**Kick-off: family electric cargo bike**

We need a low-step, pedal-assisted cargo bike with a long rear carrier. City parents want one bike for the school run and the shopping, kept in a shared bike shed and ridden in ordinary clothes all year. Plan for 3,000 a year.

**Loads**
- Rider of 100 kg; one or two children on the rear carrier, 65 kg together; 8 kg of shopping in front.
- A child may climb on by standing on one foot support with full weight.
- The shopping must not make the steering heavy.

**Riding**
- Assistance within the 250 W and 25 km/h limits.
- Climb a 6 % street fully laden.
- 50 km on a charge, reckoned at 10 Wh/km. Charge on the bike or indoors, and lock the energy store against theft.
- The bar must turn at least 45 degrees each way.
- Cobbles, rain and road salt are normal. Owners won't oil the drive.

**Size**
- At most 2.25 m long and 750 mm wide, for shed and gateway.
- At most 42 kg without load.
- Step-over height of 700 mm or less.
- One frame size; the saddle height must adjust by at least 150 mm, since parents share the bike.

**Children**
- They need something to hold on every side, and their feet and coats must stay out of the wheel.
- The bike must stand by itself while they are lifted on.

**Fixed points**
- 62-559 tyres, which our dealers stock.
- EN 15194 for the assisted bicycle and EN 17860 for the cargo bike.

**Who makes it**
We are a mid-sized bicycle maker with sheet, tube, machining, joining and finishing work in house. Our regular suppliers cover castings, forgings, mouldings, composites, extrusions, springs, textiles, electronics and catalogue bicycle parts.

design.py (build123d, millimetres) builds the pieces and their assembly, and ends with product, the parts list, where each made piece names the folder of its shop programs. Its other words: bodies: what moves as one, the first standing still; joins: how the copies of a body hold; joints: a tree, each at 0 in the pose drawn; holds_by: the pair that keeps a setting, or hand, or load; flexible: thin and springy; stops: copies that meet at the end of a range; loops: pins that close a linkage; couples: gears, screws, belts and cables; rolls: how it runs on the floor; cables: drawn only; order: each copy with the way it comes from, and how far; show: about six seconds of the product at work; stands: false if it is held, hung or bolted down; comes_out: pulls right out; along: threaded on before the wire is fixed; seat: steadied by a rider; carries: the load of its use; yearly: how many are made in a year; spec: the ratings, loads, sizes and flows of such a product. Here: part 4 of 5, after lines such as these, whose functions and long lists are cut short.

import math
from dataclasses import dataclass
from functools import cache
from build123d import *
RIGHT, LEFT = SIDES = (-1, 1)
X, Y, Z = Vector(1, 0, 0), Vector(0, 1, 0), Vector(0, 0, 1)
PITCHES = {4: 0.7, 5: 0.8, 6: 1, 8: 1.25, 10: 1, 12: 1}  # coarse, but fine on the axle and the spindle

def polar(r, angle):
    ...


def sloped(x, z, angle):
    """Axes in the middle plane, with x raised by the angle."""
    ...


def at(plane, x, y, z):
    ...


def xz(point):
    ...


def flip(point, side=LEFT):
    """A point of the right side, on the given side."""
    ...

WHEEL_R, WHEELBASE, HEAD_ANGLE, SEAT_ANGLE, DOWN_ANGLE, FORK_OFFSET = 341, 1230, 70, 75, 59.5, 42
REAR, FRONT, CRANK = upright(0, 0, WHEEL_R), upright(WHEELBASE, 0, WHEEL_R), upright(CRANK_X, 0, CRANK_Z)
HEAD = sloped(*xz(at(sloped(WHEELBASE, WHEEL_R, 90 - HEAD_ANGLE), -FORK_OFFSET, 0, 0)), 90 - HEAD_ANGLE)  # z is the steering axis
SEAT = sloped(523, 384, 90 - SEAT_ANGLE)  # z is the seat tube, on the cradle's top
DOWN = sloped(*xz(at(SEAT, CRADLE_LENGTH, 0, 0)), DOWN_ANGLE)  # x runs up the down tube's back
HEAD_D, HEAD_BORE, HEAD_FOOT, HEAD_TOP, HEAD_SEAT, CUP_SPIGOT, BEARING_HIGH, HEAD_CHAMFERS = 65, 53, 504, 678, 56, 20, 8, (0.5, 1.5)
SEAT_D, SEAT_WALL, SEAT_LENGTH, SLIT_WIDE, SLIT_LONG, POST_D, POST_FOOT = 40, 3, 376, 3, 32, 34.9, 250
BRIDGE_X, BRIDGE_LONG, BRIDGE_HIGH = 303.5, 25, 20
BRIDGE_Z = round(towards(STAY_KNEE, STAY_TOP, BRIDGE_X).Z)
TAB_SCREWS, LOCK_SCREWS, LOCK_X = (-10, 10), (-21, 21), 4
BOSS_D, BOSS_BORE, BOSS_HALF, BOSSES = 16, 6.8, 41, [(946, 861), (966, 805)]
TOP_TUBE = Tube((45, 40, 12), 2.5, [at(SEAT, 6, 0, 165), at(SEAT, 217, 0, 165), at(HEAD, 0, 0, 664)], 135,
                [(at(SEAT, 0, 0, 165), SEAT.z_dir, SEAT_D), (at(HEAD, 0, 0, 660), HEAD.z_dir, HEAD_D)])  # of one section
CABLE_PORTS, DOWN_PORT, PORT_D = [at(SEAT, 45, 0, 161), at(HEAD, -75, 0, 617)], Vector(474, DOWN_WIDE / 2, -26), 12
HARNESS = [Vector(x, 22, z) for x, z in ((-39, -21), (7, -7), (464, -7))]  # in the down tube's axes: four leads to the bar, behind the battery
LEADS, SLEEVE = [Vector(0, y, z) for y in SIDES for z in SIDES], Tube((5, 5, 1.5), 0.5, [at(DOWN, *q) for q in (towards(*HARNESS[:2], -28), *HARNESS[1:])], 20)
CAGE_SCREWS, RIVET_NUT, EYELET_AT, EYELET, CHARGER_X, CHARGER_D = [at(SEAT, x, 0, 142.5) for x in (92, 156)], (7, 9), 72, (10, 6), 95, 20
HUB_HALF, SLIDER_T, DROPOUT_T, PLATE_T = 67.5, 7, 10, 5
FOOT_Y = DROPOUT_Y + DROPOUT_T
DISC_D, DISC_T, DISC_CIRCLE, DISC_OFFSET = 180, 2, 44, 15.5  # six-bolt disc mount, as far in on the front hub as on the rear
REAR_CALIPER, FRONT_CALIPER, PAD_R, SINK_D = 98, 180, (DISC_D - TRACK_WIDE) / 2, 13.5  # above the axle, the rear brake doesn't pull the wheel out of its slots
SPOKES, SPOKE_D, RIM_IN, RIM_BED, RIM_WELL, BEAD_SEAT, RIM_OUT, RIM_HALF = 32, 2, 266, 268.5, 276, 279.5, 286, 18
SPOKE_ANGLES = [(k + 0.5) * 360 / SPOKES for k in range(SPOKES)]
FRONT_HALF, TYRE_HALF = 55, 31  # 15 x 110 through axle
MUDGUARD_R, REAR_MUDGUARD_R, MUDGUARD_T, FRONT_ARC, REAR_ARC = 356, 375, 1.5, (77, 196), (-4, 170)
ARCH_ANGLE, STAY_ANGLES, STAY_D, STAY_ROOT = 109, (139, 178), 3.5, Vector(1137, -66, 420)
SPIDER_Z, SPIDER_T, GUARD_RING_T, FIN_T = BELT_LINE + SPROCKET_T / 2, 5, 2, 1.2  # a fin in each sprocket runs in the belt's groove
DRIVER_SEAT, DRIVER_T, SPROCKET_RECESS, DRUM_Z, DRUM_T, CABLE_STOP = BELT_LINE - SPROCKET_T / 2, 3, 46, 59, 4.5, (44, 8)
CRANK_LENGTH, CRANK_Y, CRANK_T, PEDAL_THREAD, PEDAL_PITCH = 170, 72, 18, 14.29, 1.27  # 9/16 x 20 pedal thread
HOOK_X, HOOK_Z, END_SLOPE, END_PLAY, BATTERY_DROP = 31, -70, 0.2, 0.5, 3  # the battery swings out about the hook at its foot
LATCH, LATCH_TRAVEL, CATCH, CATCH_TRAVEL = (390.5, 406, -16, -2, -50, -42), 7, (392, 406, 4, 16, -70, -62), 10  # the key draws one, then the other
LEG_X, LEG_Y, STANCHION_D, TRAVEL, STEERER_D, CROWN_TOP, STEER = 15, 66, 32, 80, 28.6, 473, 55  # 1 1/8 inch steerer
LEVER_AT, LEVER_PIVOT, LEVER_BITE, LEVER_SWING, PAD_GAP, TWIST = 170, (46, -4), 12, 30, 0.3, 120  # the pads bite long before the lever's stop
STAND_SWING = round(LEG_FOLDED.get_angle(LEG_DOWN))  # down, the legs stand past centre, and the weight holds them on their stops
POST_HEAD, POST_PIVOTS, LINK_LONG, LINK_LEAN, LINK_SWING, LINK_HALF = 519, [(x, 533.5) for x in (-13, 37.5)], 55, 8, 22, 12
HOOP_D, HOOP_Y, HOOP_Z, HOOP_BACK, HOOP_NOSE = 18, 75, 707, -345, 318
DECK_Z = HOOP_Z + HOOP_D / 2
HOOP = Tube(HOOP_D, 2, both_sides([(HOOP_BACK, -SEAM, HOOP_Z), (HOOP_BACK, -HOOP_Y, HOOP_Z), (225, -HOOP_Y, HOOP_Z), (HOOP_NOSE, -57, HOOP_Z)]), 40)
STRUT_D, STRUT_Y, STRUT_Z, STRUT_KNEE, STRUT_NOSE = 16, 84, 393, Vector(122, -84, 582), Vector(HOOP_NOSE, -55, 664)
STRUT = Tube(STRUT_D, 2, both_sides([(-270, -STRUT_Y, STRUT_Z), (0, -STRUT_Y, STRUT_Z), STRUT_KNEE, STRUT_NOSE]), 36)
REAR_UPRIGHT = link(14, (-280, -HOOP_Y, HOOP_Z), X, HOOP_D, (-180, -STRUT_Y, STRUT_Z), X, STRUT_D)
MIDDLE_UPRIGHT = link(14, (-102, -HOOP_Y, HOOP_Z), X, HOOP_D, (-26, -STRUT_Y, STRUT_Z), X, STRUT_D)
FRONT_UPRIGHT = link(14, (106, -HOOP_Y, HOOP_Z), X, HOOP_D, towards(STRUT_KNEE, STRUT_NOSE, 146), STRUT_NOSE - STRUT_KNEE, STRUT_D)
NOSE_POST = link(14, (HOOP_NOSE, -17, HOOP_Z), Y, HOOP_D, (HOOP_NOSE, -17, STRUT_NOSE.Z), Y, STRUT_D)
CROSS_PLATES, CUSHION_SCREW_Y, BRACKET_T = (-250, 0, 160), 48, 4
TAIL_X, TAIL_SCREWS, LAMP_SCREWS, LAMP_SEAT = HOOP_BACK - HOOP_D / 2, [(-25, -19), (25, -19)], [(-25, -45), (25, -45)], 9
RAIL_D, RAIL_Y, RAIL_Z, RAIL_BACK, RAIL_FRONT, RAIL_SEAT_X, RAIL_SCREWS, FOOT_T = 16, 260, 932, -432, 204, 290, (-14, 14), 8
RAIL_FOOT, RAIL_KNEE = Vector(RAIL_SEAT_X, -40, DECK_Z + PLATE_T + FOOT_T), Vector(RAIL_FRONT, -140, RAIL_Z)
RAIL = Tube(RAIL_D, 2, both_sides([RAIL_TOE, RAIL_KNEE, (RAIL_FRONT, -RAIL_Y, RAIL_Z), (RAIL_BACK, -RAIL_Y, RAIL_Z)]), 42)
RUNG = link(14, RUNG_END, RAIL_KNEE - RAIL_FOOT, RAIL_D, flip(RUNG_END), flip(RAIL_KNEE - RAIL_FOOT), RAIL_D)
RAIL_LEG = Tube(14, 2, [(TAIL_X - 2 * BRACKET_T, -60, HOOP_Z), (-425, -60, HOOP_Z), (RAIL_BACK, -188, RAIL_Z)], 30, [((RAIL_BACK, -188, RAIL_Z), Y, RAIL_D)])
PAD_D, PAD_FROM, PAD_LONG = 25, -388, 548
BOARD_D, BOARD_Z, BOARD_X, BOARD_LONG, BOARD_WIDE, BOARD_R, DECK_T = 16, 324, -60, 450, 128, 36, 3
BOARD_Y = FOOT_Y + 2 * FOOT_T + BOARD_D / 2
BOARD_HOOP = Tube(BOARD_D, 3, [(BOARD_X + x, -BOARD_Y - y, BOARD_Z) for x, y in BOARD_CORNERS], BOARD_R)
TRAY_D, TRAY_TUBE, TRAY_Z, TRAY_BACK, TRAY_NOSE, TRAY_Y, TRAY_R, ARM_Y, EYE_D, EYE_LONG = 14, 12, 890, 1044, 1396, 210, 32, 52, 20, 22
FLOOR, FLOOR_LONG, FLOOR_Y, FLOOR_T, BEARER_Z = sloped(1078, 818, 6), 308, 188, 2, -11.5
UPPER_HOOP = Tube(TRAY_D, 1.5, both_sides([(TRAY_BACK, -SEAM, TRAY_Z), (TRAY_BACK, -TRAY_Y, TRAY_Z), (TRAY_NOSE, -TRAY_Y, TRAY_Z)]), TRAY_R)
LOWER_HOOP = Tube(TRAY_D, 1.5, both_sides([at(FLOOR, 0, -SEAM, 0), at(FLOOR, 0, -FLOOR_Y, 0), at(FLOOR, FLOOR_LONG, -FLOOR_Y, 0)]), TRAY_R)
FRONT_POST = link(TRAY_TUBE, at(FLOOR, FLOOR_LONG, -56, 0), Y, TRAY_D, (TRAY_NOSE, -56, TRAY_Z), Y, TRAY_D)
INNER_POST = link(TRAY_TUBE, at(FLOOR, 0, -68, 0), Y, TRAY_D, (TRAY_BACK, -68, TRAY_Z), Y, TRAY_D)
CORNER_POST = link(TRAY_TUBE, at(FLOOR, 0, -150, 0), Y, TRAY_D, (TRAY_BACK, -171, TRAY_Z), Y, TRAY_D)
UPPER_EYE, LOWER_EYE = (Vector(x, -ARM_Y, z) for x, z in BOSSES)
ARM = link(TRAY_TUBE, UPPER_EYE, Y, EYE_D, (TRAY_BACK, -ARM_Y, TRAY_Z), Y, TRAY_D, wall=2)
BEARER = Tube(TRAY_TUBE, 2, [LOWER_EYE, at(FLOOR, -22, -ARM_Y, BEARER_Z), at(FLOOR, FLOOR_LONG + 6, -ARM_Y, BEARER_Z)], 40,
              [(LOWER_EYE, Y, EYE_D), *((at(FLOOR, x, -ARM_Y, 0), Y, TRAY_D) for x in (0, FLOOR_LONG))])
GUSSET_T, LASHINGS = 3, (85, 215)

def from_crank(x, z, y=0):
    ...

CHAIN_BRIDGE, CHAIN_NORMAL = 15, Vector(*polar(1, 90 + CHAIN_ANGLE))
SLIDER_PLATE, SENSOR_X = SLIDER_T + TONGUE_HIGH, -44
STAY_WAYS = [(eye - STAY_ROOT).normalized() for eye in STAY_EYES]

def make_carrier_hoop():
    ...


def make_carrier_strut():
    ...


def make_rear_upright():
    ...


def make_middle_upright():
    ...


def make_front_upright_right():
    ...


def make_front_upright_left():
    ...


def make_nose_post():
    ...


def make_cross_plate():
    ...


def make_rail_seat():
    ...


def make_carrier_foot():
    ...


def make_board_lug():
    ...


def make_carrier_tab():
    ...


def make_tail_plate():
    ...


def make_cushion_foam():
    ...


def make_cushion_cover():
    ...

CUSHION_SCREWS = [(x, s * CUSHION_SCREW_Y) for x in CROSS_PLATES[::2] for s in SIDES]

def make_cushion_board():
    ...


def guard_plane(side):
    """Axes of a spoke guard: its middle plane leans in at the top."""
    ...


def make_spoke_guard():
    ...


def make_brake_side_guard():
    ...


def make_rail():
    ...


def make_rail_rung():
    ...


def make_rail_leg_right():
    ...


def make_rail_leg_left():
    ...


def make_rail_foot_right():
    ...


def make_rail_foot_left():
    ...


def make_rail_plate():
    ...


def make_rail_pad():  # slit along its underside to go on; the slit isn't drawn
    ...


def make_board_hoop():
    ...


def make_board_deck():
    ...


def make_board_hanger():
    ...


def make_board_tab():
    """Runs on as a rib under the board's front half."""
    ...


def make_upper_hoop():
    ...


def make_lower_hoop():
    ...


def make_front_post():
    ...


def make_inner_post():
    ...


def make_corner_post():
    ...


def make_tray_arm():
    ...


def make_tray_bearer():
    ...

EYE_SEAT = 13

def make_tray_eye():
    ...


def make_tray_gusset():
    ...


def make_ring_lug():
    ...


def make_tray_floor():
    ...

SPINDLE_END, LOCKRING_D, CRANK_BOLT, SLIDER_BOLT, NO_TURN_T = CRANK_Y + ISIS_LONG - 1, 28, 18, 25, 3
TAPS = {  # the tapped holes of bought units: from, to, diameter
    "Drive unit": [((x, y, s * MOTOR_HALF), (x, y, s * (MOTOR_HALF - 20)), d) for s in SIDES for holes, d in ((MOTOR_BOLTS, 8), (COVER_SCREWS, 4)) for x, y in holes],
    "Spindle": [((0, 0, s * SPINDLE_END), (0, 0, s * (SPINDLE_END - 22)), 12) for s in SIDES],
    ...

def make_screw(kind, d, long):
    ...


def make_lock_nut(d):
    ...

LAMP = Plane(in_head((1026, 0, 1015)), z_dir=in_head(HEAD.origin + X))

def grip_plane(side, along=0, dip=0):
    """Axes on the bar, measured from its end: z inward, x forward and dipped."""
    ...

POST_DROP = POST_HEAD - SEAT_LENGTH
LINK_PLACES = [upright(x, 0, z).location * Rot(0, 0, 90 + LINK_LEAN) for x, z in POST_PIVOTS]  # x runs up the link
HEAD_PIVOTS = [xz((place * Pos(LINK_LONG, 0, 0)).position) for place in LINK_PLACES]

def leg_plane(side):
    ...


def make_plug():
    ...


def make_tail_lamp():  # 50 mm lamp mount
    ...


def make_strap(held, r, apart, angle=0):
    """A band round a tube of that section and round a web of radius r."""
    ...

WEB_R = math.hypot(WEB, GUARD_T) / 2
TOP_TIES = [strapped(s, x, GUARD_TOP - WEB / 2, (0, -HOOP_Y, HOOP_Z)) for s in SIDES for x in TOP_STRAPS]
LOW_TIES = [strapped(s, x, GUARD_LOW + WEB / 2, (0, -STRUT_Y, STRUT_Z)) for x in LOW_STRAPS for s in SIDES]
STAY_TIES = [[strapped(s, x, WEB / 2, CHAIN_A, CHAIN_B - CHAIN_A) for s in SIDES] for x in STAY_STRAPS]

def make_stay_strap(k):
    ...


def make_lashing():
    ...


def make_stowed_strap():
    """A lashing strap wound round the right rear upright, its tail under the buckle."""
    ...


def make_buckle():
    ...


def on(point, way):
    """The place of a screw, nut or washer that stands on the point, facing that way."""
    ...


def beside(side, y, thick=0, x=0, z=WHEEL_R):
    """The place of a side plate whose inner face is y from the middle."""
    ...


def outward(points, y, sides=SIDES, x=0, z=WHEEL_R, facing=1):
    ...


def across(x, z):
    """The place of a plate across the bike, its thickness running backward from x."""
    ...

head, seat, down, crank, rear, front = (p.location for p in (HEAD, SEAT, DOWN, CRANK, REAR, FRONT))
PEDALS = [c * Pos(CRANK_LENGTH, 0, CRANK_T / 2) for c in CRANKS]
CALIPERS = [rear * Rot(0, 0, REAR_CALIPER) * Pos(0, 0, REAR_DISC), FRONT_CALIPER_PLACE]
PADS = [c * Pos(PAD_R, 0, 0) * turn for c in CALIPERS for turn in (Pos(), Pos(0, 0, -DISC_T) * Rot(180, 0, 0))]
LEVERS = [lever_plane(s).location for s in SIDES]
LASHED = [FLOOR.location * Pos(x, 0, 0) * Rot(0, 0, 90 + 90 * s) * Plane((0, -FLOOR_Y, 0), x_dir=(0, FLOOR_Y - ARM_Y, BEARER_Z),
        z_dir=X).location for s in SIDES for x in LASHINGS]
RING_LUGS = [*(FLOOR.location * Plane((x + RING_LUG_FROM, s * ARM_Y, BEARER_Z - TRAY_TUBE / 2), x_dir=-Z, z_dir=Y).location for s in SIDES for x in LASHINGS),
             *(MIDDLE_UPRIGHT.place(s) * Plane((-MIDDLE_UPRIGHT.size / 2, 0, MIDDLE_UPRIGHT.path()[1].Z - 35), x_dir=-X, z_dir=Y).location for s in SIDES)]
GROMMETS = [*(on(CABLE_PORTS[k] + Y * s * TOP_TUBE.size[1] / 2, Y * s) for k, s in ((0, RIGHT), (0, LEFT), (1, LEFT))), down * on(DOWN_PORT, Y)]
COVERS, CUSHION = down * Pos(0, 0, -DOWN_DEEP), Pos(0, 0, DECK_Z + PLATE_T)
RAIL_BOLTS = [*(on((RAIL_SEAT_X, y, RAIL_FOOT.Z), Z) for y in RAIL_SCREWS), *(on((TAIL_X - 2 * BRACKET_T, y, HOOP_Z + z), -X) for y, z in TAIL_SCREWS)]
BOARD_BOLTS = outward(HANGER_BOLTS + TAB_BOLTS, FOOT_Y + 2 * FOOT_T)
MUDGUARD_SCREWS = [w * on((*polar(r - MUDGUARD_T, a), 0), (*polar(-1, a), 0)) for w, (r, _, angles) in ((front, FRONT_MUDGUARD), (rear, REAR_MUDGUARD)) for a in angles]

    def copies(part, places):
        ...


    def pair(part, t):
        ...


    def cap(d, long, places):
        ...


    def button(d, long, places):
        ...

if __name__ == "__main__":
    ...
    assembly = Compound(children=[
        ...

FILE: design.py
        HOOP.place() * make_carrier_hoop(),  # Carrier hoop
        STRUT.place() * make_carrier_strut(),  # Carrier strut
        *pair(make_plug(), STRUT),  # Strut plug
        *pair(make_rear_upright(), REAR_UPRIGHT),  # Rear upright
        *pair(make_middle_upright(), MIDDLE_UPRIGHT),  # Middle upright
        FRONT_UPRIGHT.place() * make_front_upright_right(),  # Front upright right
        FRONT_UPRIGHT.other_hand().place() * make_front_upright_left(),  # Front upright left
        *pair(make_nose_post(), NOSE_POST),  # Nose post
        *copies(make_cross_plate(), [Pos(x, 0, DECK_Z) for x in CROSS_PLATES]),  # Cross plate
        Pos(RAIL_SEAT_X, 0, DECK_Z) * make_rail_seat(),  # Rail seat

        *copies(make_carrier_foot(), [beside(s, FOOT_Y, FOOT_T) for s in SIDES]),  # Carrier foot
        *copies(make_board_lug(), [beside(s, FOOT_Y, FOOT_T) for s in SIDES]),  # Board lug
        across(BRIDGE_X + BRIDGE_LONG / 2 + BRACKET_T, BRIDGE_Z) * make_carrier_tab(),  # Carrier tab
        *button(6, 16, [on((BRIDGE_X + BRIDGE_LONG / 2 + BRACKET_T, y, BRIDGE_Z), X) for y in TAB_SCREWS]),  # Tab screw
        across(TAIL_X, HOOP_Z) * make_tail_plate(),  # Tail plate
        across(TAIL_X - BRACKET_T, HOOP_Z) * make_tail_lamp(),  # Tail lamp
        *button(5, 20, [on((TAIL_X - BRACKET_T - LAMP_SEAT, y, HOOP_Z + z), -X) for y, z in LAMP_SCREWS]),  # Tail lamp screw
        *copies(make_lock_nut(5), [on((TAIL_X, y, HOOP_Z + z), X) for y, z in LAMP_SCREWS]),  # Tail lamp nut
        CUSHION * make_cushion_board(),  # Cushion board
        CUSHION * make_cushion_foam(),  # Cushion foam
        CUSHION * make_cushion_cover(),  # Cushion cover
        *copies(make_screw("TAPPING", 4.2, 13), [on((x, y, DECK_Z), -Z) for x, y in CUSHION_SCREWS]),  # Cushion screw
        guard_plane(RIGHT).location * make_spoke_guard(),  # Spoke guard
        guard_plane(LEFT).location * make_brake_side_guard(),  # Brake side guard
        *copies(make_strap(HOOP_D, WEB_R, TOP_TIES[0][1]), [p.location for p, _ in TOP_TIES]),  # Top strap
        *copies(make_strap(STRUT_D, WEB_R, LOW_TIES[0][1]), [p.location for p, _ in LOW_TIES]),  # Low strap
        *copies(make_stay_strap(0), [Plane(p.origin, x_dir=flip(CHAIN_NORMAL, s), z_dir=p.z_dir).location for s, (p, _) in zip(SIDES, STAY_TIES[0])]),  # Rear stay strap
        *copies(make_stay_strap(1), [Plane(p.origin, x_dir=flip(CHAIN_NORMAL, s), z_dir=p.z_dir).location for s, (p, _) in zip(SIDES, STAY_TIES[1])]),  # Front stay strap

        RAIL.place() * make_rail(),  # Rail
        RUNG.place() * make_rail_rung(),  # Rail rung
        RAIL_LEG.place() * make_rail_leg_right(),  # Rail leg right
        RAIL_LEG.other_hand().place() * make_rail_leg_left(),  # Rail leg left
        Pos(RAIL_SEAT_X, 0, DECK_Z + PLATE_T) * make_rail_foot_right(),  # Rail foot right
        Pos(RAIL_SEAT_X, 0, DECK_Z + PLATE_T) * make_rail_foot_left(),  # Rail foot left
        across(TAIL_X - BRACKET_T, HOOP_Z) * make_rail_plate(),  # Rail plate
        *copies(make_rail_pad(), [on((PAD_FROM, s * RAIL_Y, RAIL_Z), X) for s in SIDES]),  # Rail pad
        *button(6, 25, RAIL_BOLTS[:2]),  # Rail foot bolt
        *button(6, 16, RAIL_BOLTS[2:]),  # Rail plate bolt
        *copies(make_lock_nut(6), [p * on((0, 0, -t), -Z) for p, t in zip(RAIL_BOLTS, [PLATE_T + FOOT_T] * 2 + [2 * BRACKET_T] * 2)]),  # Rail nut
        *pair(make_board_hoop(), BOARD_HOOP),  # Board hoop
        *copies(make_board_deck(), [Pos(BOARD_X, s * (BOARD_Y + BOARD_WIDE / 2), BOARD_Z + BOARD_D / 2) for s in SIDES]),  # Board deck
        *copies(make_board_hanger(), [beside(s, FOOT_Y + FOOT_T, FOOT_T) for s in SIDES]),  # Board hanger
        *copies(make_board_tab(), [beside(s, FOOT_Y + FOOT_T, FOOT_T) for s in SIDES]),  # Board tab
        *button(6, 16, BOARD_BOLTS),  # Board bolt

        UPPER_HOOP.place() * make_upper_hoop(),  # Upper hoop
        LOWER_HOOP.place() * make_lower_hoop(),  # Lower hoop
        *pair(make_front_post(), FRONT_POST),  # Front post
        *pair(make_inner_post(), INNER_POST),  # Inner post
        *pair(make_corner_post(), CORNER_POST),  # Corner post
        *pair(make_tray_arm(), ARM),  # Tray arm
        *pair(make_tray_bearer(), BEARER),  # Tray bearer
        *copies(make_tray_eye(), outward(BOSSES, BOSS_HALF, z=0)),  # Tray eye
        *copies(make_tray_gusset(), [beside(s, ARM_Y - GUSSET_T / 2, GUSSET_T, *xz(LOWER_EYE)) for s in SIDES]),  # Tray gusset
        FLOOR.location * Pos(0, 0, -FLOOR_T / 2) * make_tray_floor(),  # Tray floor
        *copies(make_ring_lug(), RING_LUGS),  # Ring lug
        *cap(8, 30, outward(BOSSES, BOSS_HALF + EYE_SEAT, z=0)),  # Tray bolt
        *copies(make_lashing(), LASHED),  # Lashing
        REAR_UPRIGHT.place() * make_stowed_strap(),  # Stowed strap
        *copies(make_buckle(), [*LASHED, REAR_UPRIGHT.place() * Plane((0, 16 - TRAY_D / 2, 25), x_dir=Z, z_dir=X).location]),  # Buckle
    ])


def made(material, finish, *names, **more):
    return {n: {"folder": n.lower().replace(" ", "_"), "material": material, "finish": finish, **more} for n in names}


def bought(what, finish, material, *names, threads=(), **more):
    taps = {n: [*threads, *(thread(d, PITCHES[d], a, b) for a, b, d in TAPS.get(n, ()))] for n in names}
    return {n: {"bought": what, "finish": finish, "material": material, **more, **({"threads": taps[n]} if taps[n] else {})} for n in names}


def standard(what, *names, finish="black zinc flake"):
    return {n: {"bought": what, "finish": finish} for n in names}


def locked(what, *names):
    return standard(f"{what} with thread lock", *names)


def shank(d, long):
    return thread(d, PITCHES[d], (0, 0, 0), (0, 0, -long), True)


def thread(d, pitch, a, b, male=False):
    return {"male": male, "d": d, "pitch": pitch, "from": list(a), "to": list(b)}


def one(*names):
    return [f"{n}-1" for n in names]


def many(name, count=2, first=1):
    return [f"{name}-{k}" for k in range(first, first + count)]


def two(*names):
    return [c for n in names for c in many(n)]


def joined(how, *pairs):
    """Joins of each named copy or list of copies with the other; two lists go side by side."""
    lists = [[[f"{n}-1"] if isinstance(n, str) else n for n in pair] for pair in pairs]
    return [[a[k % len(a)], b[k % len(b)], how] for a, b in lists for k in range(max(len(a), len(b)))]


def put(copies, way=None, travel=60, **more):
    step = {"put": one(copies) if isinstance(copies, str) and copies[0] != "@" else [copies] if isinstance(copies, str) else copies, **more}
    return [{**step, "from": Vector(way).normalized(), "travel": travel} if way is not None else step]


def put_each(copies, ways, travel=60):
    return [step for c, way in zip(copies, ways) for step in put([c], way, travel)]


def put_sides(name, count=2, travel=60, facing=1):
    """The first half of the copies comes from the right, the rest from the left."""
    return [step for k, s in enumerate(SIDES) for step in put(many(name, count // 2, 1 + k * count // 2), Y * s * facing, travel)]


def group(name, *steps):
    return [{"group": name, "steps": [s for part in steps for s in part]}]


def axis(place):
    return Plane(place).z_dir


def hinge(name, base, place, **more):
    return {"name": name, "type": "hinge", "on": base, "moves": name, "at": place.position, "axis": axis(place), **more}

def slide(name, base, place, way, travel, **more):
    return {"name": name, "type": "slide", "on": base, "moves": name, "at": place.position, "axis": way, "range": [0, travel], **more}


def along(t, side=RIGHT):
    return t.plane(side).z_dir

def wheel_parts(k, name):
    return [f"Rim-{k}", f"Tyre-{k}", f"Valve-{k}", f"Brake disc-{k}", *many("Disc screw", 6, 6 * k - 5), *many("Nipple", SPOKES, SPOKES * (k - 1) + 1),
            *many(f"{name} outer spoke", SPOKES // 2), *many(f"{name} inner spoke", SPOKES // 2)]


def wheel_steps(k, name, hub):
    return [*put(one(hub, f"{hub} axle")), *put([f"Rim-{k}"], Y, 120),
            *(s for side in ("inner", "outer") for s in put(many(f"{name} {side} spoke", SPOKES // 2), in_place="threaded")),
            *put_each(many("Nipple", SPOKES, SPOKES * (k - 1) + 1), [(c, 0, s) for c, s in (polar(1, a) for a in SPOKE_ANGLES)], 30),
            *put([f"Valve-{k}"], -Z, 60), *put([f"Tyre-{k}"], in_place="opened"), *put([f"Brake disc-{k}"], Y), *put("Wheel magnet", Y) * (k == 1),
            *put(many("Disc screw", 6, 6 * k - 5), Y)]


def cable(d, *through):
    return {"d": d, "finish": "black rubber", "through": [[body, Vector(point), Vector(way).normalized()] for body, point, way in through]}


ALLOY, SHEET, SOFT_ALLOY = "aluminium 6061-T6", "aluminium 5052-H32", "aluminium 6061-T4"
WHITE, BLACK, PLASTIC, RUBBER = "white paint", "#1c1c1e paint", "#1c1c1e plastic", "black rubber"
STEEL, STAINLESS, GRIPS = "steel C45", "stainless steel 304", [grip_plane(s).z_dir * -1 for s in SIDES]
UPRIGHTS, LEG_ARMS, RAIL_FEET = (one(f"{n} right", f"{n} left") for n in ("Front upright", "Rail leg", "Rail foot"))
SEATSTAYS, HOLDERS, DROPOUTS = (one(f"{n} right", f"{n} left") for n in ("Seatstay", "Stay holder", "Dropout"))
GUARDS, LOCK_UNIT = one("Spoke guard", "Brake side guard"), one("Battery lock", "Battery latch", "Safety catch")
PAD_BODIES = [f"{wheel} {side} pad" for wheel in ("rear", "front") for side in ("outer", "inner")]
DRIVE, ANODISED = "sealed mid-drive unit 36 V 250 W 85 Nm with controller, torque sensor and thermal cut-back", "black anodised"
HUB = "stepless gear hub 380 %, 135 mm, with freewheel"
STRAPS = [*many("Lashing", 4), "Stowed strap-1"]
SENSOR_LEAD = [(0, 62, 360), (60, 63, 348), (110, 61, 342), (250, 45, 342), (330, 39, 358), (385, 39, 359), (472, 20, 359), (496, 20, 349)]
BACK, DROP = (-1, 0, 0), (0.3, 0, -1)
HOSE_R, PORT_R = DISC_D / 2 + 1, PAD_R + 8  # the fluid's way into the caliper and its pistons


def through_top_tube(side, dz):
    """Past the head tube, in at the top tube's front port, out at its rear one and on under the seatstay."""
    low, high = (q + Z * dz for q in CABLE_PORTS)
    return [("frame", (1005, 42, 945 + dz), (-0.5, 0.1, -1)), ("frame", high + Y * 19, (-0.7, -1, -0.4)), ("frame", high + Vector(-26, 0, -28), (-0.65, -0.1, -0.75)),
            ("frame", TOP_TUBE.points[1] + Vector(45, 0, 58 + dz), (-0.6, 0, -0.8)),
            ("frame", TOP_TUBE.points[1] + Vector(-50, 0, dz - 13), (-1, 0, -0.27)), ("frame", low + Y * 20 * side, (-1, side, -0.2)),
            ("frame", (440, 36 * side, 560 + dz), (-1, 0, 0.6)),
            ("frame", (350, 44 * side, 612 + dz), (-1, 0.25 * side, -0.1)), ("frame", (166, 76 * side, 532 + dz), (-0.8, 0, -0.6))]


def hose(k):
    """From a lever's pivot out through its master cylinder."""
    way = Plane(LEVERS[k]).y_dir
    return [(("right lever", "left lever")[k], (LEVERS[k] * Pos(*LEVER_PIVOT)).position, way), ("steering", (LEVERS[k] * Pos(35, 62)).position, way)]


def into_caliper(k, body):
    """Straight in at the caliper's end, outside its mounting screw, to the outer piston."""
    c = Plane(CALIPERS[k])
    return [(body, at(c, HOSE_R, -34, -9), c.y_dir), (PAD_BODIES[2 * k], at(c, PORT_R, 0, -9), c.y_dir)]


def cross_passage(k, body):
    """Inside the caliper, through its bridge from the outer piston to the inner one."""
    c = Plane(CALIPERS[k])
    return [(PAD_BODIES[2 * k], at(c, PORT_R, 0, -9), c.x_dir), (body, at(c, PORT_R + 8, 0, -1), c.z_dir), (PAD_BODIES[2 * k + 1], at(c, PORT_R, 0, 7), -c.x_dir)]


def up_down_tube(lead):
    """From the drive unit through the sleeve behind the battery, and out at the down tube's port."""
    foot, knee, top = HARNESS
    rise = (knee - foot).normalized()
    run = [(foot, rise), (knee - rise * 4, rise), (knee + X * 4, X), (top, X), (DOWN_PORT + (0, -13, 9), -Z), (DOWN_PORT - Y * 4, Y), (DOWN_PORT + (11, 8, -2), X - Z * 0.3),
           (Vector(505, 39, -36), X)]
    return [*(("frame", at(DOWN, *q + lead), at(DOWN, *way) - DOWN.origin) for q, way in run), ("frame", at(HEAD, 5, 39, 650), HEAD.z_dir)]


CABLES = [
    cable(5, *hose(0), ("steering", (1045, 10, 1050), (0.2, 1, -0.6)), *through_top_tube(LEFT, 0), ("frame", (135, 64, 504), (-0.8, -0.1, -0.6)),
          ("frame", (76, 64, 462), (-1, 0, -0.7)), *into_caliper(0, "frame")),
    cable(5, *hose(1), ("steering", (1062, 20, 990), (-0.3, -0.3, -1)), ("steering", (1030, 30, 900), (0.1, 0, -1)), ("steering", (1105, 45, 745), (0.5, 0.2, -1)),
          ("fork", at(HEAD, 58, 52, 350), DROP),
          ("fork", at(HEAD, 5, 42, 260), DROP), ("fork", at(HEAD, -20, 56, 120), -Z), *into_caliper(1, "fork")),
    *(cable(4, ("twist grip", at(grip_plane(RIGHT, dip=85), 18, 2 * dz, 124), -GRIPS[0]), ("steering", at(grip_plane(RIGHT, dip=85), 30, 2 * dz, 160), -GRIPS[0]),
            ("steering", (1038, -45, 1062 + 2 * dz), (0.5, 1, -0.1)),
            ("steering", (1040, 5, 1015 + 2 * dz), (-0.5, 0.3, -1)),
            *through_top_tube(RIGHT, dz), ("frame", (88, -68, 405 + dz), (-0.4, 0, -0.9)), ("frame", at(REAR, CABLE_STOP[0], CABLE_STOP[1] + 2 * dz, DRUM_Z + 2), BACK),
            ("shift drum", at(REAR, 20, 6 * dz, DRUM_Z + 2), BACK)) for dz in (-2, 2)),  # shift cables
    *(cable(4, ("frame", at(DOWN, 7, y, -40), -DOWN.x_dir), ("frame", from_crank(125, 84, y), -Z)) for y in (-6, 6)),  # battery plus and minus
    *(cable(3, ("frame", at(SEAT, CHARGER_X, y, -16), -SEAT.z_dir), ("frame", at(DOWN, 7, y, -26), DOWN.x_dir)) for y in (-4, 4)),  # charging leads
    *(cable(2, *up_down_tube(lead), ("steering", at(HEAD, 40, 24, 725), HEAD.x_dir), ("steering", at(HEAD, *LAMP.origin) + Y * y, HEAD.x_dir))
      for lead, y in zip(LEADS, (-2, 2))),  # headlamp
    *(cable(2, *up_down_tube(LEADS[2 + k]), ("steering", at(HEAD, 25, 30, 740), HEAD.z_dir), ("steering", at(HEAD, 60, 16 + 2 * k, 776), HEAD.z_dir)) for k in (0, 1)),  # display
    *(cable(2, ("steering", at(HEAD, 70, 27, 780 + k), Y), ("steering", at(grip_plane(LEFT, 213, -110), 18, k, 0), GRIPS[1])) for k in (0, 2)),  # remote
    *(cable(2, ("frame", from_crank(-60, 56, y - 20), (-1, 0, 0.5)), ("frame", (475, y - 18, 360), BACK), ("frame", (440, y - 12, 364), BACK),  # tail lamp, along the mudguard's shoulder
            *(("frame", at(REAR, *polar(REAR_MUDGUARD_R - 2.5, a), -y), sloped(0, 0, a).z_dir) for a in (10, 35, 60, 90, 120)),
            ("frame", (TAIL_X - BRACKET_T - 8, y - 20, HOOP_Z - 56), Z)) for y in (29, 31)),
    *(cable(2, ("frame", (SENSOR_X + 8, 63, WHEEL_R + 5), Z), *(("frame", (x, y, z + dz), X) for x, y, z in SENSOR_LEAD)) for dz in (0, 2)),  # speed sensor
    *(cable(1.5, *cross_passage(k, body)) for k, body in enumerate(("frame", "fork"))),  # brake fluid
]

product = {
    "name": "Midtail electric cargo bike",
    "yearly": 3000,
    "pieces": {
        **made(ALLOY, WHITE, "Head tube", "Seat tube", "Yoke", "Chainstay", "Top tube", "Seatstay right", "Seatstay left", "Stay bridge", "Chain bridge", "Stand plate",
               "Dropout right", "Dropout left", "Stay end", "Stay end left", "Split link", "Carrier boss", "Mount bar", "Eyelet", "Tube web", "Bulkhead", "Flare plate", "Top gusset"),
        **made(SOFT_ALLOY, WHITE, "Down tube", "Motor cradle"), **made(SOFT_ALLOY, BLACK, "Board deck"),
        **made("structural steel S355", "black zinc flake", "Slider right", "Slider left"),
        **made(ALLOY, ANODISED, "Headset cup", "Headset cover", "Headset spacer", "Seat collar", "Spider", "Front sprocket", "Guard ring"),
        **made(ALLOY, BLACK, "Carrier hoop", "Carrier strut", "Rear upright", "Middle upright", "Front upright right", "Front upright left", "Nose post", "Cross plate",
               "Rail seat", "Carrier foot",
               "Board lug", "Carrier tab", "Tail plate", "Rail", "Rail rung", "Rail leg right", "Rail leg left", "Rail foot right", "Rail foot left", "Rail plate",
               "Board hoop", "Board hanger", "Board tab", "Mudguard bracket",
               "Upper hoop", "Lower hoop", "Front post", "Inner post", "Corner post", "Tray arm", "Tray bearer", "Tray eye", "Tray gusset", "Tray floor", "Ring lug"),
        **made(SHEET, BLACK, "Belt guard"),
        **made("aluminium 6063-T6", BLACK, "Front mudguard", "Rear mudguard"),
        **made(STAINLESS, BLACK, "Upper stay", "Lower stay"),
        **made(STAINLESS, "stainless steel", "Rear sprocket"),
        **made("stainless steel 420", "stainless steel", "Brake disc"),
        **made("ASA", PLASTIC, "Motor cover right", "Motor cover left", "Battery cover", "Head cover", "Foot cover"),
        **made("PP", "#2e2b2a plastic", "Spoke guard", "Brake side guard", flexible=True),
        **made("plywood", "plywood", "Cushion board"),
        **made("foam", "black foam", "Cushion foam", "Rail pad"),
        **made("fabric", "black fabric", "Cushion cover"),
        **locked("ISO7380 M4x8", "Lamp screw"), **locked("ISO7380 M4x16", "Sensor screw"), **locked("ISO7380 M5x8", "Crown screw", "Cage screw"),
        **standard("ISO7380 M5x10 stainless A4-80 with thread lock", "Disc screw", finish="stainless steel"),
        **locked("ISO7380 M5x16", "Holder screw"), **locked("ISO7380 M5x12", "Mudguard screw"),
        **locked("ISO7380 M6x16", "Split screw", "Sprocket screw", "Tab screw", "Board bolt"), **locked("ISO7380 M8x20", "Motor bolt"),
        **locked("ISO4762 M5x16", "Pinch screw"), **locked("ISO4762 M5x20", "Lock screw"), **locked("ISO4762 M6x16", "Caliper screw"),
        **locked("ISO4762 M6x20", "Stem screw"), **locked("ISO4762 M8x25", "Stand bolt"), **locked("ISO4762 M8x30", "Tray bolt"),
        **standard("ISO7380 M4x12", "Cover screw"), **standard("ISO7380 M4x25", "Motor cover screw"), **standard("ISO7380 M5x20", "Tail lamp screw"),
        **standard("ISO7380 M6x16", "Rail plate bolt"), **standard("ISO7380 M6x25", "Rail foot bolt"), **standard("ISO4762 M6x20", "Collar screw"),
        **standard("ISO4762 M6x25", "Preload screw"), **standard("ISO4762 M8x65", "Saddle bolt"), **standard("TAPPING 4.2x13", "Cushion screw"),
        **standard("ISO7040 M5", "Tail lamp nut", "Bracket nut"), **standard("ISO7040 M6", "Rail nut"), **standard("ISO7040 M8", "Saddle nut"),
        **locked("ISO10642 M6x16", "Adapter screw"), **standard("ISO7380 M5x30", "Jack screw"), **standard("ISO4032 M5", "Jack nut"),
        **bought("shim washer 8 x 16, picked from 1 to 2.2 thick", "stainless steel", STAINLESS, "Motor shim"),
        **bought("butted e-bike handlebar 31.8 / 22.2, tested to ISO 4210-5", ANODISED, ALLOY, "Handlebar"),
        **bought("hooked double-wall rim 559 x 30, 32 holes, sleeved joint", ANODISED, ALLOY, "Rim"),
        **{n: {"bought": f"forged and heat-treated ISIS {n.lower()} 170", "finish": ANODISED, "material": ALLOY,
               "threads": [thread(PEDAL_THREAD, PEDAL_PITCH, (CRANK_LENGTH, 0, CRANK_T / 2), (CRANK_LENGTH, 0, -CRANK_T / 2))]} for n in ("Crank right", "Crank left")},
        **bought("crank bolt M12 x 1 with a 20 mm flange and thread lock", "black zinc flake", "bolt steel 23MnB4", "Crank bolt", threads=[shank(12, CRANK_BOLT)]),
        **bought("flange screw M8 x 25 with thread lock", "black zinc flake", "bolt steel 23MnB4", "Slider bolt", threads=[shank(8, SLIDER_BOLT)]),
        **bought("pin-in-hex security screw M5 x 16 with thread lock", "black zinc flake", "bolt steel 23MnB4", "Mount screw", threads=[shank(5, 16)]),
        **bought("serrated axle nut M10 x 1", "zinc steel", STEEL, "Axle nut", threads=[thread(10, PITCHES[10], (0, 0, 0), (0, 0, 8.4))]),
        **bought("serrated no-turn washer for 8 mm flats", "zinc steel", "alloy steel 42CrMo4", "No-turn washer"),
        **bought("rivet nut M5", "stainless steel", STAINLESS, "Rivet nut", threads=[thread(5, PITCHES[5], (0, 0, 1), (0, 0, 1 - RIVET_NUT[1]))]),
        **bought("sealed wheel speed sensor", PLASTIC, "PA6-GF30", "Speed sensor"), **bought("wheel magnet on a disc-screw tab", "stainless steel", STAINLESS, "Wheel magnet"),
        **bought("ribbed tube plug 16", PLASTIC, "HDPE", "Strut plug"), **bought("cable grommet for a 12 mm hole", RUBBER, "rubber EPDM", "Grommet"),
        **bought("elastomer heat-shrink sleeve 9.5 / 4.8 for wiring harnesses", RUBBER, "TPE", "Harness sleeve"),
        **bought("self-adhesive cable clip 5 mm, acrylic pad", PLASTIC, "PA6", "Harness clip"),
        **bought("charging socket 36 V in a rubber boot, with cap", RUBBER, "TPE", "Charging socket", grams=30),
        **bought(DRIVE, BLACK, "aluminium A380", "Drive unit", grams=2400),
        **bought(DRIVE, "blackened steel", "alloy steel 42CrMo4", "Spindle", grams=500,
                 threads=[thread(LOCKRING_D, 1, (0, 0, SPIDER_Z + SPIDER_T), (0, 0, SPIDER_Z + SPIDER_T + 8), True)]),
        **bought("spider lockring M28 x 1", "blackened steel", STEEL, "Lockring", threads=[thread(LOCKRING_D, 1, (0, 0, 0), (0, 0, 6))]),
        **bought("in-tube lithium battery 36 V 625 Wh with protection board, fuse and thermistor", BLACK, ALLOY, "Battery", grams=3500),
        **bought("sealed battery socket 36 V with contacts and hook", PLASTIC, "PA6-GF30", "Battery socket", grams=70),
        **bought("double-sided foam tape 38 x 1", "black foam", "foam", "Cover tape"),
        **bought("battery lock with key, sprung latch and safety catch", BLACK, "zinc", "Battery lock", grams=130),
        **bought("battery lock with key, sprung latch and safety catch", "stainless steel", STAINLESS, "Battery latch", "Safety catch"),
        **bought("centre-groove toothed belt, 140 teeth of 11 mm x 12 mm, carbon cord", RUBBER, "rubber", "Belt", grams=90),
        **bought("platform pedal 9/16 x 20, one of a right and left-handed pair", "zinc steel", "alloy steel 42CrMo4", "Pedal axle",
                 threads=[thread(PEDAL_THREAD, PEDAL_PITCH, (0, 0, 0), (0, 0, -13), True)]),  # the left one's thread is left-handed
        **bought("platform pedal 9/16 x 20, one of a right and left-handed pair", BLACK, "aluminium A380", "Pedal", grams=120),
        **bought("amber pedal reflector", "#f09a10 plastic", "acrylic", "Pedal reflector"),
        **bought("white reflector", "#d8d8dc plastic", "acrylic", "Fork reflector"),
        **bought("tyre 62-559 with inner tube and rim tape", "#2a2a2b rubber", "rubber NR", "Tyre", grams=1200),
        **bought("inner tube valve with cap", "nickel", "brass C360", "Valve", grams=8),
        **{f"{w} {s} spoke": {"bought": f"{w.lower()} {s} spoke 2 mm", "finish": "blackened steel", "material": STAINLESS, "flexible": True,
                              "threads": [thread(SPOKE_D, 0.45, (RIM_BED + 1.5, 0, 0), (RIM_BED - 9, 0, 0), True)]} for w in ("Rear", "Front") for s in ("outer", "inner")},
        **bought("spoke nipple 2 mm", "nickel", "brass C360", "Nipple", threads=[thread(SPOKE_D, 0.45, (0, 0, 3), (0, 0, -9))]),
        **bought(HUB, BLACK, ALLOY, "Gear hub", grams=2100), **bought("shift interface of the gear hub, with cable drum", BLACK, ALLOY, "Shift interface", "Shift drum"),
        **bought(HUB, "zinc steel", "alloy steel 42CrMo4", "Gear hub axle",
                 threads=[thread(10, 1, (0, 0, s * HUB_HALF), (0, 0, s * 90), True) for s in SIDES]),
        **bought("circlip 35 x 1.5", "blackened steel", "spring steel", "Circlip", flexible=True),
        **bought("front disc hub 15 x 110 with sealed bearings", BLACK, ALLOY, "Front hub", "Front hub axle"),
        **bought("through axle 15 x 110", "gold anodised", "aluminium 7075-T6", "Through axle", threads=[thread(15, 1.5, (0, 0, -FRONT_HALF), (0, 0, -72), True)]),
        **bought("hydraulic disc brake caliper with 180 mm IS adapter", BLACK, ALLOY, "Caliper", "Brake pad"),
        **bought("hydraulic brake lever with return spring and bar clamp", BLACK, ALLOY, "Brake lever", "Lever blade"),
        **bought("sealed headset bearing 40 x 52 x 8", "steel", "bearing steel 100Cr6", "Lower bearing outer", "Lower bearing inner"),
        **bought("upper headset ZS56/28.6: sealed bearing in a keyed cup with a steering-stop recess", "blackened steel", "bearing steel 100Cr6",
                 "Upper bearing outer", "Upper bearing inner"),
        **bought("headset clamp ring 28.6 with steering-stop lug", ANODISED, "aluminium 7075-T6", "Stop ring"),
        **bought("suspension fork 80 mm with spring and damper", BLACK, ALLOY, "Fork crown", grams=650),
        **bought("suspension fork 80 mm with spring and damper", "chrome", "alloy steel 42CrMo4", "Stanchion", grams=380),
        **bought("suspension fork 80 mm with spring and damper", BLACK, "aluminium A380", "Fork lowers", grams=900,
                 threads=[thread(15, 1.5, (FORK_OFFSET, FRONT_HALF, 0), (FORK_OFFSET, 72, 0))]),
        **bought("stem for a 28.6 steerer and a 31.8 bar", BLACK, ALLOY, "Stem"), **bought("stem face plate", BLACK, ALLOY, "Stem plate"),
        **bought("display on a top-cap mount", PLASTIC, ALLOY, "Display", grams=80), **bought("remote with on-off switch and bar clamp", PLASTIC, "PA6", "Remote"),
        **bought("LED headlamp 36 V 4 W", BLACK, ALLOY, "Headlamp", grams=70), **bought("LED headlamp 36 V 4 W", "clear", "PC", "Lamp lens"),
        **bought("LED tail lamp 36 V 0.5 W with reflector", "#b01818 plastic", "PC", "Tail lamp", grams=50),
        **bought("rubber grip 95", RUBBER, "TPE", "Short grip"), **bought("rubber grip 130", RUBBER, "TPE", "Long grip"),
        **bought("twist shifter with friction brake and bar clamp", PLASTIC, "PA6", "Shifter", "Twist grip"), **bought("bell with bar clip", "blackened steel", "PA6", "Bell"),
        **bought("mudguard stay holder with barbed sockets, right", PLASTIC, "PA6", "Stay holder right"),
        **bought("mudguard stay holder with barbed sockets, left", PLASTIC, "PA6", "Stay holder left"),
        **bought("mudguard clip with barbed eyes, upper", PLASTIC, "PA6", "Upper clip"), **bought("mudguard clip with barbed eyes, lower", PLASTIC, "PA6", "Lower clip"),
        **bought("linkage suspension seatpost 34.9 with elastomer spring", BLACK, ALLOY, "Seatpost", "Post link", "Post head"),
        **bought("serrated saddle rail clamp", BLACK, ALLOY, "Saddle clamp"),
        **bought("saddle with 7 mm rails", "#262628 plastic", "PA6", "Saddle", grams=400),
        **bought("two-leg stand with spring-cam torque hinges", BLACK, "aluminium A380", "Stand head", "Stand leg", grams=300),
        **bought("frame lock", PLASTIC, "PA6", "Frame lock", grams=650),
        **{n: {"bought": f"{n.lower()}, hook-and-loop band 10 mm", "finish": "black fabric", "material": "fabric"} for n in ("Top strap", "Low strap", "Rear stay strap",
                "Front stay strap")},
        **bought("lashing strap 20 mm", "black fabric", "fabric", "Lashing"), **bought("long lashing strap 20 mm", "black fabric", "fabric", "Stowed strap"),
        **bought("cam buckle clamp for 20 mm webbing", "zinc steel", "zinc", "Buckle", grams=25),
    },
    "bodies": {
        "frame": one("Down tube"),
        "steering": [*one("Fork crown", "Lower bearing inner", "Upper bearing inner", "Stop ring", "Headset cover", "Headset spacer", "Stem", "Stem plate", "Display", "Preload screw",
                          "Headlamp", "Lamp lens",
                          "Lamp screw", "Handlebar", "Short grip", "Long grip", "Shifter", "Bell", "Remote"), *two("Stanchion", "Pinch screw", "Brake lever"),
                          *many("Stem screw", 4)],
        "fork": [*one("Fork lowers", "Front hub axle", "Through axle", "Front mudguard", "Upper clip", "Lower clip"), *HOLDERS,
                 *two("Fork reflector", "Holder screw", "Upper stay", "Lower stay"),
                 "Mudguard screw-1", "Caliper-2", *two("Caliper screw")],
        "rear wheel": [*wheel_parts(1, "Rear"), *one("Gear hub", "Rear sprocket", "Circlip", "Wheel magnet")],
        "front wheel": [*wheel_parts(2, "Front"), "Front hub-1"],
        "cranks": [*one("Spindle", "Spider", "Front sprocket", "Guard ring", "Lockring", "Crank right", "Crank left"), *many("Sprocket screw", 5),
                   *two("Crank bolt", "Pedal axle")],
        "right pedal": ["Pedal-1", *many("Pedal reflector")], "left pedal": ["Pedal-2", *many("Pedal reflector", 2, 3)],
        "right lever": ["Lever blade-1"], "left lever": ["Lever blade-2"], **{body: [f"Brake pad-{k}"] for k, body in enumerate(PAD_BODIES, 1)},
        "battery": one("Battery", "Cover tape", "Battery cover"), "battery latch": one("Battery latch"), "safety catch": one("Safety catch"), "shift drum": one("Shift drum"),
        "seat height": one("Seatpost"), "rear link": ["Post link-1"], "front link": ["Post link-2"],
        "saddle": [*one("Post head", "Saddle", "Saddle bolt", "Saddle nut"), *two("Saddle clamp")],
        "twist grip": ["Twist grip-1"], "right leg": ["Stand leg-1"], "left leg": ["Stand leg-2"],
    },
    "joins": [
        *joined("weld",  # TIG with 4643 filler; after welding, each weldment is solution-treated and aged again to T6 as a whole
                ("Down tube", "Motor cradle"), ("Head tube", "Down tube"), ("Top tube", "Head tube"), ("Top tube", "Seat tube"), ("Seat tube", "Motor cradle"),
                ("Eyelet", "Seat tube"), ("Yoke", "Motor cradle"),
                ([*two("Carrier boss", "Mount bar", "Bulkhead", "Top gusset"), *one("Tube web", "Flare plate")], "Down tube"), (two("Top gusset"), "Top tube"),
                ([*two("Top gusset"), "Flare plate-1"], "Head tube"), (two("Chainstay"), "Yoke"), (two("Chainstay"), DROPOUTS), (two("Chainstay"), "Chain bridge"),
                ("Stand plate", "Yoke"),
                (two("Chainstay"), "Stand plate"), (SEATSTAYS, "Seat tube"), (SEATSTAYS, one("Stay end", "Stay end left")), (SEATSTAYS, "Stay bridge"),
                ("Stay end left", "Dropout left"),
                *((tubes, hoop) for tubes in (two("Rear upright", "Middle upright", "Nose post"), UPRIGHTS) for hoop in ("Carrier hoop", "Carrier strut")),
                ([*many("Cross plate", 3), *one("Rail seat", "Tail plate")], "Carrier hoop"), ([*two("Carrier foot", "Board lug"), "Carrier tab-1"], "Carrier strut"),
                ([*LEG_ARMS, *RAIL_FEET, "Rail rung-1"], "Rail"), (LEG_ARMS, "Rail plate"), (two("Board deck", "Board hanger", "Board tab"), two("Board hoop")),
                *((two("Front post", "Inner post", "Corner post"), hoop) for hoop in ("Upper hoop", "Lower hoop")), (two("Tray arm"), "Upper hoop"),
                ([*two("Tray bearer"), "Tray floor-1"], "Lower hoop"),
                (two("Tray arm", "Tray bearer"), [f"Tray eye-{k}" for k in (1, 3, 2, 4)]), (two("Tray arm", "Tray bearer"), two("Tray gusset")),
                (many("Ring lug", 6), [*(f"Tray bearer-{k}" for k in (1, 1, 2, 2)), *two("Middle upright")])),
        *joined("press", ("Headset cup", "Head tube"), ("Upper bearing outer", "Head tube"), ("Lower bearing inner", "Fork crown"),
                (one("Short grip", "Long grip"), "Handlebar"), (two("Strut plug"), "Carrier strut"), (many("Grommet", 4), [*one("Top tube") * 3, "Down tube-1"]),
                ("Charging socket", "Motor cradle"),  # it and the grommets also hold by their lips
                (two("Upper stay", "Lower stay"), HOLDERS), (two("Upper stay"), "Upper clip"), (two("Lower stay"), "Lower clip")),

        *joined("clamp", (one("Stem", "Stop ring"), "Fork crown"), ("Stem", "Handlebar"), ([*one("Shifter", "Bell", "Remote"), *two("Brake lever")], "Handlebar"),
                ("Seat collar", "Seat tube"), (two("Saddle clamp"), "Saddle"), (one("Upper clip", "Lower clip"), "Front mudguard"), (many("Buckle", 5), STRAPS),
                ("Harness clip", "Harness sleeve")),
        *joined("snap", ("Circlip", "Gear hub")),
        *joined("crimp", (two("Rivet nut"), "Top tube")),

        *joined("glue", (two("Fork reflector"), "Fork lowers"), ("Cover tape", "Battery"), ("Battery cover", "Cover tape"), (two("Rail pad"), "Rail"),
                ("Cushion foam", "Cushion board"), ("Cushion cover", "Cushion foam"), ("Cushion cover", "Cushion board"), ("Harness clip", "Motor cradle")),
        *joined("glue", (many("Pedal reflector"), ["Pedal-1"]), (many("Pedal reflector", 2, 3), ["Pedal-2"]), ("Lamp lens", "Headlamp"),
                (two("Valve"), two("Tyre"))),
        *joined("tie", (many("Top strap", 6), "Carrier hoop"), (many("Top strap", 3), GUARDS[:1]), (many("Top strap", 3, 4), GUARDS[1:]),
                (many("Low strap", 4), "Carrier strut"),
                ([*many("Low strap", 4), *two("Rear stay strap", "Front stay strap")], GUARDS), (two("Rear stay strap", "Front stay strap"), two("Chainstay")),
                (many("Lashing", 4), "Lower hoop"),
                ("Stowed strap", "Rear upright")),
    ],
    "joints": [
        hinge("steering", "frame", head * Pos(0, 0, HEAD_FOOT), range=[-STEER, STEER], holds_by="hand"),
        {"name": "fork", "type": "slide", "on": "steering", "moves": "fork", "at": at(HEAD, LEG_X, 0, 240), "axis": HEAD.z_dir, "range": [0, TRAVEL],
         "holds_by": ["Fork lowers-1", "Stanchion-1"]},  # by the spring inside, which returns it
        {"name": "seat height", "type": "slide", "on": "frame", "moves": "seat height", "at": at(SEAT, 0, 0, SEAT_LENGTH), "axis": SEAT.z_dir,
         "range": [-POST_DROP, SEAT_LENGTH - POST_FOOT + 1], "comes_out": True, "holds_by": ["Seat tube-1", "Seatpost-1"]},  # for riding, 100 of the post stays in
        hinge("front wheel", "fork", on(FRONT.origin, Y)), hinge("rear wheel", "frame", on(REAR.origin, Y)), hinge("cranks", "frame", on(CRANK.origin, Y)),
        hinge("twist grip", "steering", grip_plane(RIGHT, 110).location, range=[-TWIST / 2, TWIST / 2], holds_by=["Twist grip-1", "Shifter-1"]),
        *(j for k, (s, side) in enumerate(zip(SIDES, ("right", "left"))) for j in (
            hinge(f"{side} pedal", "cranks", PEDALS[k] * Pos(0, 0, 60)),
            hinge(f"{side} lever", "steering", LEVERS[k] * Pos(*LEVER_PIVOT), range=[-LEVER_BITE, 0], holds_by="hand"),
            hinge(f"{side} leg", "frame", leg_plane(s).location, range=[0, STAND_SWING], holds_by=[f"Stand leg-{k + 1}", "Stand head-1"]))),
        *(slide(name, base, place * Pos(0, 0, -6), axis(place), PAD_GAP) for name, base, place in zip(PAD_BODIES, ("frame", "frame", "fork", "fork"), PADS)),
        hinge("shift drum", "frame", rear * Pos(0, 0, DRUM_Z), range=[-TWIST / 2, TWIST / 2]),
        hinge("rear link", "seat height", seat * LINK_PLACES[0], range=[0, LINK_SWING], holds_by=["Post link-1", "Seatpost-1"]),  # by the elastomer
        hinge("front link", "seat height", seat * LINK_PLACES[1]), hinge("saddle", "rear link", seat * LINK_PLACES[0] * Pos(LINK_LONG, 0, 0)),
        *(slide(name, "frame", down * Pos(box[1], box[2], box[4]), DOWN.x_dir, travel, holds_by=[copy, "Battery lock-1"])  # by their springs
          for name, copy, box, travel in zip(("battery latch", "safety catch"), LOCK_UNIT[1:], (LATCH, CATCH), (LATCH_TRAVEL, CATCH_TRAVEL))),
        hinge("battery", "frame", down * on((HOOK_X, 0, HOOK_Z), Y), range=[0, BATTERY_DROP], after={"battery latch": LATCH_TRAVEL}, holds_by=one("Battery", "Battery latch")),
    ],
    "stops": [{"joint": joint, "at": end, "between": pair} for joint, ends, pair in [
        ("steering", (-STEER, STEER), one("Stop ring", "Upper bearing outer")), ("fork", (0, TRAVEL), one("Fork lowers", "Stanchion")),
        ("seat height", (-POST_DROP,), one("Seatpost", "Seat tube")),
        ("twist grip", (-TWIST / 2, TWIST / 2), one("Twist grip", "Shifter")),
        ("right leg", (0, STAND_SWING), one("Stand leg", "Stand head")), ("left leg", (0, STAND_SWING), ["Stand leg-2", "Stand head-1"]),
        ("rear link", (0, LINK_SWING), one("Post link", "Seatpost")), ("battery", (BATTERY_DROP,), one("Battery", "Safety catch")),
        ("battery latch", (0, LATCH_TRAVEL), one("Battery latch", "Battery lock")), ("safety catch", (0, CATCH_TRAVEL), one("Safety catch", "Battery lock")),
        ("right lever", (-LEVER_BITE,), one("Brake pad", "Brake disc")), ("left lever", (-LEVER_BITE,), ["Brake pad-3", "Brake disc-2"]),
        ("right lever", (0,), one("Lever blade", "Brake lever")), ("left lever", (0,), ["Lever blade-2", "Brake lever-2"])] for end in ends],
    "couples": [{"follows": "rear wheel", "drive": "cranks", "between": one("Rear sprocket", "Front sprocket"), "belt": "Belt-1"},
                {"follows": "shift drum", "drive": "twist grip", "ratio": 1, "cable": True},
                *({"follows": pad, "drive": f"{hand} lever", "ratio": -PAD_GAP / LEVER_BITE, "cable": True} for pad, hand in zip(PAD_BODIES[::2], ("right", "left"))),
                *({"follows": inner, "drive": outer, "ratio": 1, "cable": True} for outer, inner in zip(PAD_BODIES[::2], PAD_BODIES[1::2]))],
    "loops": [{"between": ["saddle", "front link"], "at": at(SEAT, HEAD_PIVOTS[1][0], 0, HEAD_PIVOTS[1][1]), "axis": Y}],
    "rolls": {"along": [1, 0, 0], "wheels": [["rear wheel", "Tyre-1"], ["front wheel", "Tyre-2"]], "driven_by": "rear wheel"},
    "cables": CABLES,
    "order": [
        *put("Motor cradle"), *put("Down tube", DOWN.x_dir), *put(two("Carrier boss"), -Y, 100), *put(two("Mount bar"), -DOWN.z_dir, 110),
        *put("Tube web", -DOWN.z_dir, 110), *put(two("Bulkhead"), -DOWN.z_dir, 110), *put("Seat tube", SEAT.z_dir),
        *put("Top tube", SEAT.z_dir, 260), *put("Head tube", HEAD.z_dir, 220), *put("Flare plate", -HEAD.z_dir), *put_sides("Top gusset"),
        *put("Eyelet", -SEAT.x_dir), *put("Yoke", -X), *put(two("Chainstay"), -X), *put("Chain bridge", Z), *put("Stand plate", -Z), *put(DROPOUTS, -X),
        *put_each(SEATSTAYS, [SEAT.z_dir] * 2, 140), *put(one("Stay end", "Stay end left"), -Y), *put("Stay bridge", -X),
        # Each weldment is heat-treated and coated before anything is fitted to it, and cables are drawn in before the covers go on
        *put(two("Rivet nut"), -SEAT.z_dir, 20), *put(two("Cage screw"), -SEAT.z_dir, 20),
        *put_each(many("Grommet", 4), map(axis, GROMMETS), 20), *put("Charging socket", SEAT.z_dir, 30),
        *put("Harness clip", path=[Y * -15, Z * -100]), *put("Harness sleeve", in_place="threaded"),
        *put(one("Drive unit", "Spindle"), -Z, 160), *put(many("Motor shim", 3), path=[Z * -30, Y * 60]), *put("Belt guard", -Y), *put_sides("Motor bolt", 6),
        *put("Battery socket", -DOWN.z_dir, 110), *put(two("Mount screw"), -DOWN.z_dir, 110), *put("Battery", path=[DOWN.x_dir * 7, DOWN.z_dir * -110]),
        *put(LOCK_UNIT, path=[DOWN.x_dir * 18, DOWN.z_dir * -110]), *put(many("Mount screw", 2, 3), -DOWN.z_dir, 110),
        *put("Cover tape", -DOWN.z_dir), *put(one("Battery cover", "Head cover", "Foot cover"), -DOWN.z_dir), *put(two("Cover screw"), -DOWN.z_dir),
        *put("Motor cover right", -Y, 100), *put("Motor cover left", Y, 100), *put_sides("Motor cover screw", 6),
        *put("Headset cup", -HEAD.z_dir), *put(one("Upper bearing outer", "Upper bearing inner"), HEAD.z_dir),
        *group("fork", put([*one("Fork crown", "Fork lowers"), *two("Stanchion")]), put(one("Lower bearing outer", "Lower bearing inner"), HEAD.z_dir, 300),
               put(two("Fork reflector"), HEAD.x_dir), put("Front mudguard", -HEAD.z_dir, 450), put("Mudguard screw", axis(MUDGUARD_SCREWS[0])),
               put_each(HOLDERS, [-Y, Y]), put_sides("Holder screw"),
               put_each(one("Upper clip", "Lower clip"), [(c, 0, s) for c, s in (polar(1, a) for a in STAY_ANGLES)], 30),
               put_each(two("Upper stay", "Lower stay"), [flip(w, s) for w in STAY_WAYS for s in SIDES], 240)),
        *put("@fork", -HEAD.z_dir, 320),
        *(s for n in ("Stop ring", "Headset cover", "Headset spacer", "Stem", "Display", "Preload screw") for s in put(n, HEAD.z_dir, 100)), *put(two("Pinch screw"), -Y),
        *put("Handlebar", HEAD.x_dir), *put("Stem plate", HEAD.x_dir), *put(many("Stem screw", 4), HEAD.x_dir), *put(one("Headlamp", "Lamp lens"), HEAD.x_dir),
        *put("Lamp screw", HEAD.x_dir, 20),
        *put("Bell", GRIPS[0], 230), *put("Remote", GRIPS[1], 230), *(s for k in (1, 2) for s in put([f"Brake lever-{k}", f"Lever blade-{k}"], GRIPS[k - 1], 250)),
        *put(one("Shifter", "Twist grip"), GRIPS[0], 180), *put_each(one("Short grip", "Long grip"), GRIPS, 150),
        *put("Frame lock", -Z), *put(two("Lock screw"), -Z), *put(["Stand head-1", *two("Stand leg")], -Z), *put(two("Stand bolt"), Z),
        *put("Slider right", Y, 30), *put("Belt", in_place="threaded"),  # through the right stay's split, before the link and the carrier close it
        *put("Split link", Y, 20), *put(many("Split screw", 4), Y, 20),
        *group("carrier", put("Carrier hoop"), put(many("Cross plate", 3) + ["Rail seat-1"], Z), put("Tail plate", -X),
               put([*two("Rear upright", "Middle upright", "Nose post"), *UPRIGHTS], -Z),
               put(many("Ring lug", 2, 5), -X), put("Carrier strut", -Z), put([*two("Carrier foot", "Board lug"), "Carrier tab-1"], -Z)),
        *put("@carrier", Z, 420), *put(two("Strut plug"), -X, 20), *put(two("Tab screw"), X, 30), *put("Tail lamp", -X),
        *put(two("Tail lamp screw"), -X, 30), *put(two("Tail lamp nut"), X, 30),
        *group("rail", put("Rail"), put("Rail rung", path=[Z * 70, X * 90]), put_each(RAIL_FEET, [flip(RAIL_FOOT - RAIL_KNEE, s) for s in SIDES], 9), put(LEG_ARMS, -Z),
               put("Rail plate", X)), *put("@rail", Z),
        *put_each(two("Rail foot bolt", "Rail plate bolt"), [Z, Z, -X, -X], 30), *put(two("Rail nut"), path=[Z * -28, X * -70, Z * 80]),
        *put(many("Rail nut", 2, 3), path=[X * 30, Z * 60]), *put(two("Rail pad"), in_place="opened"),
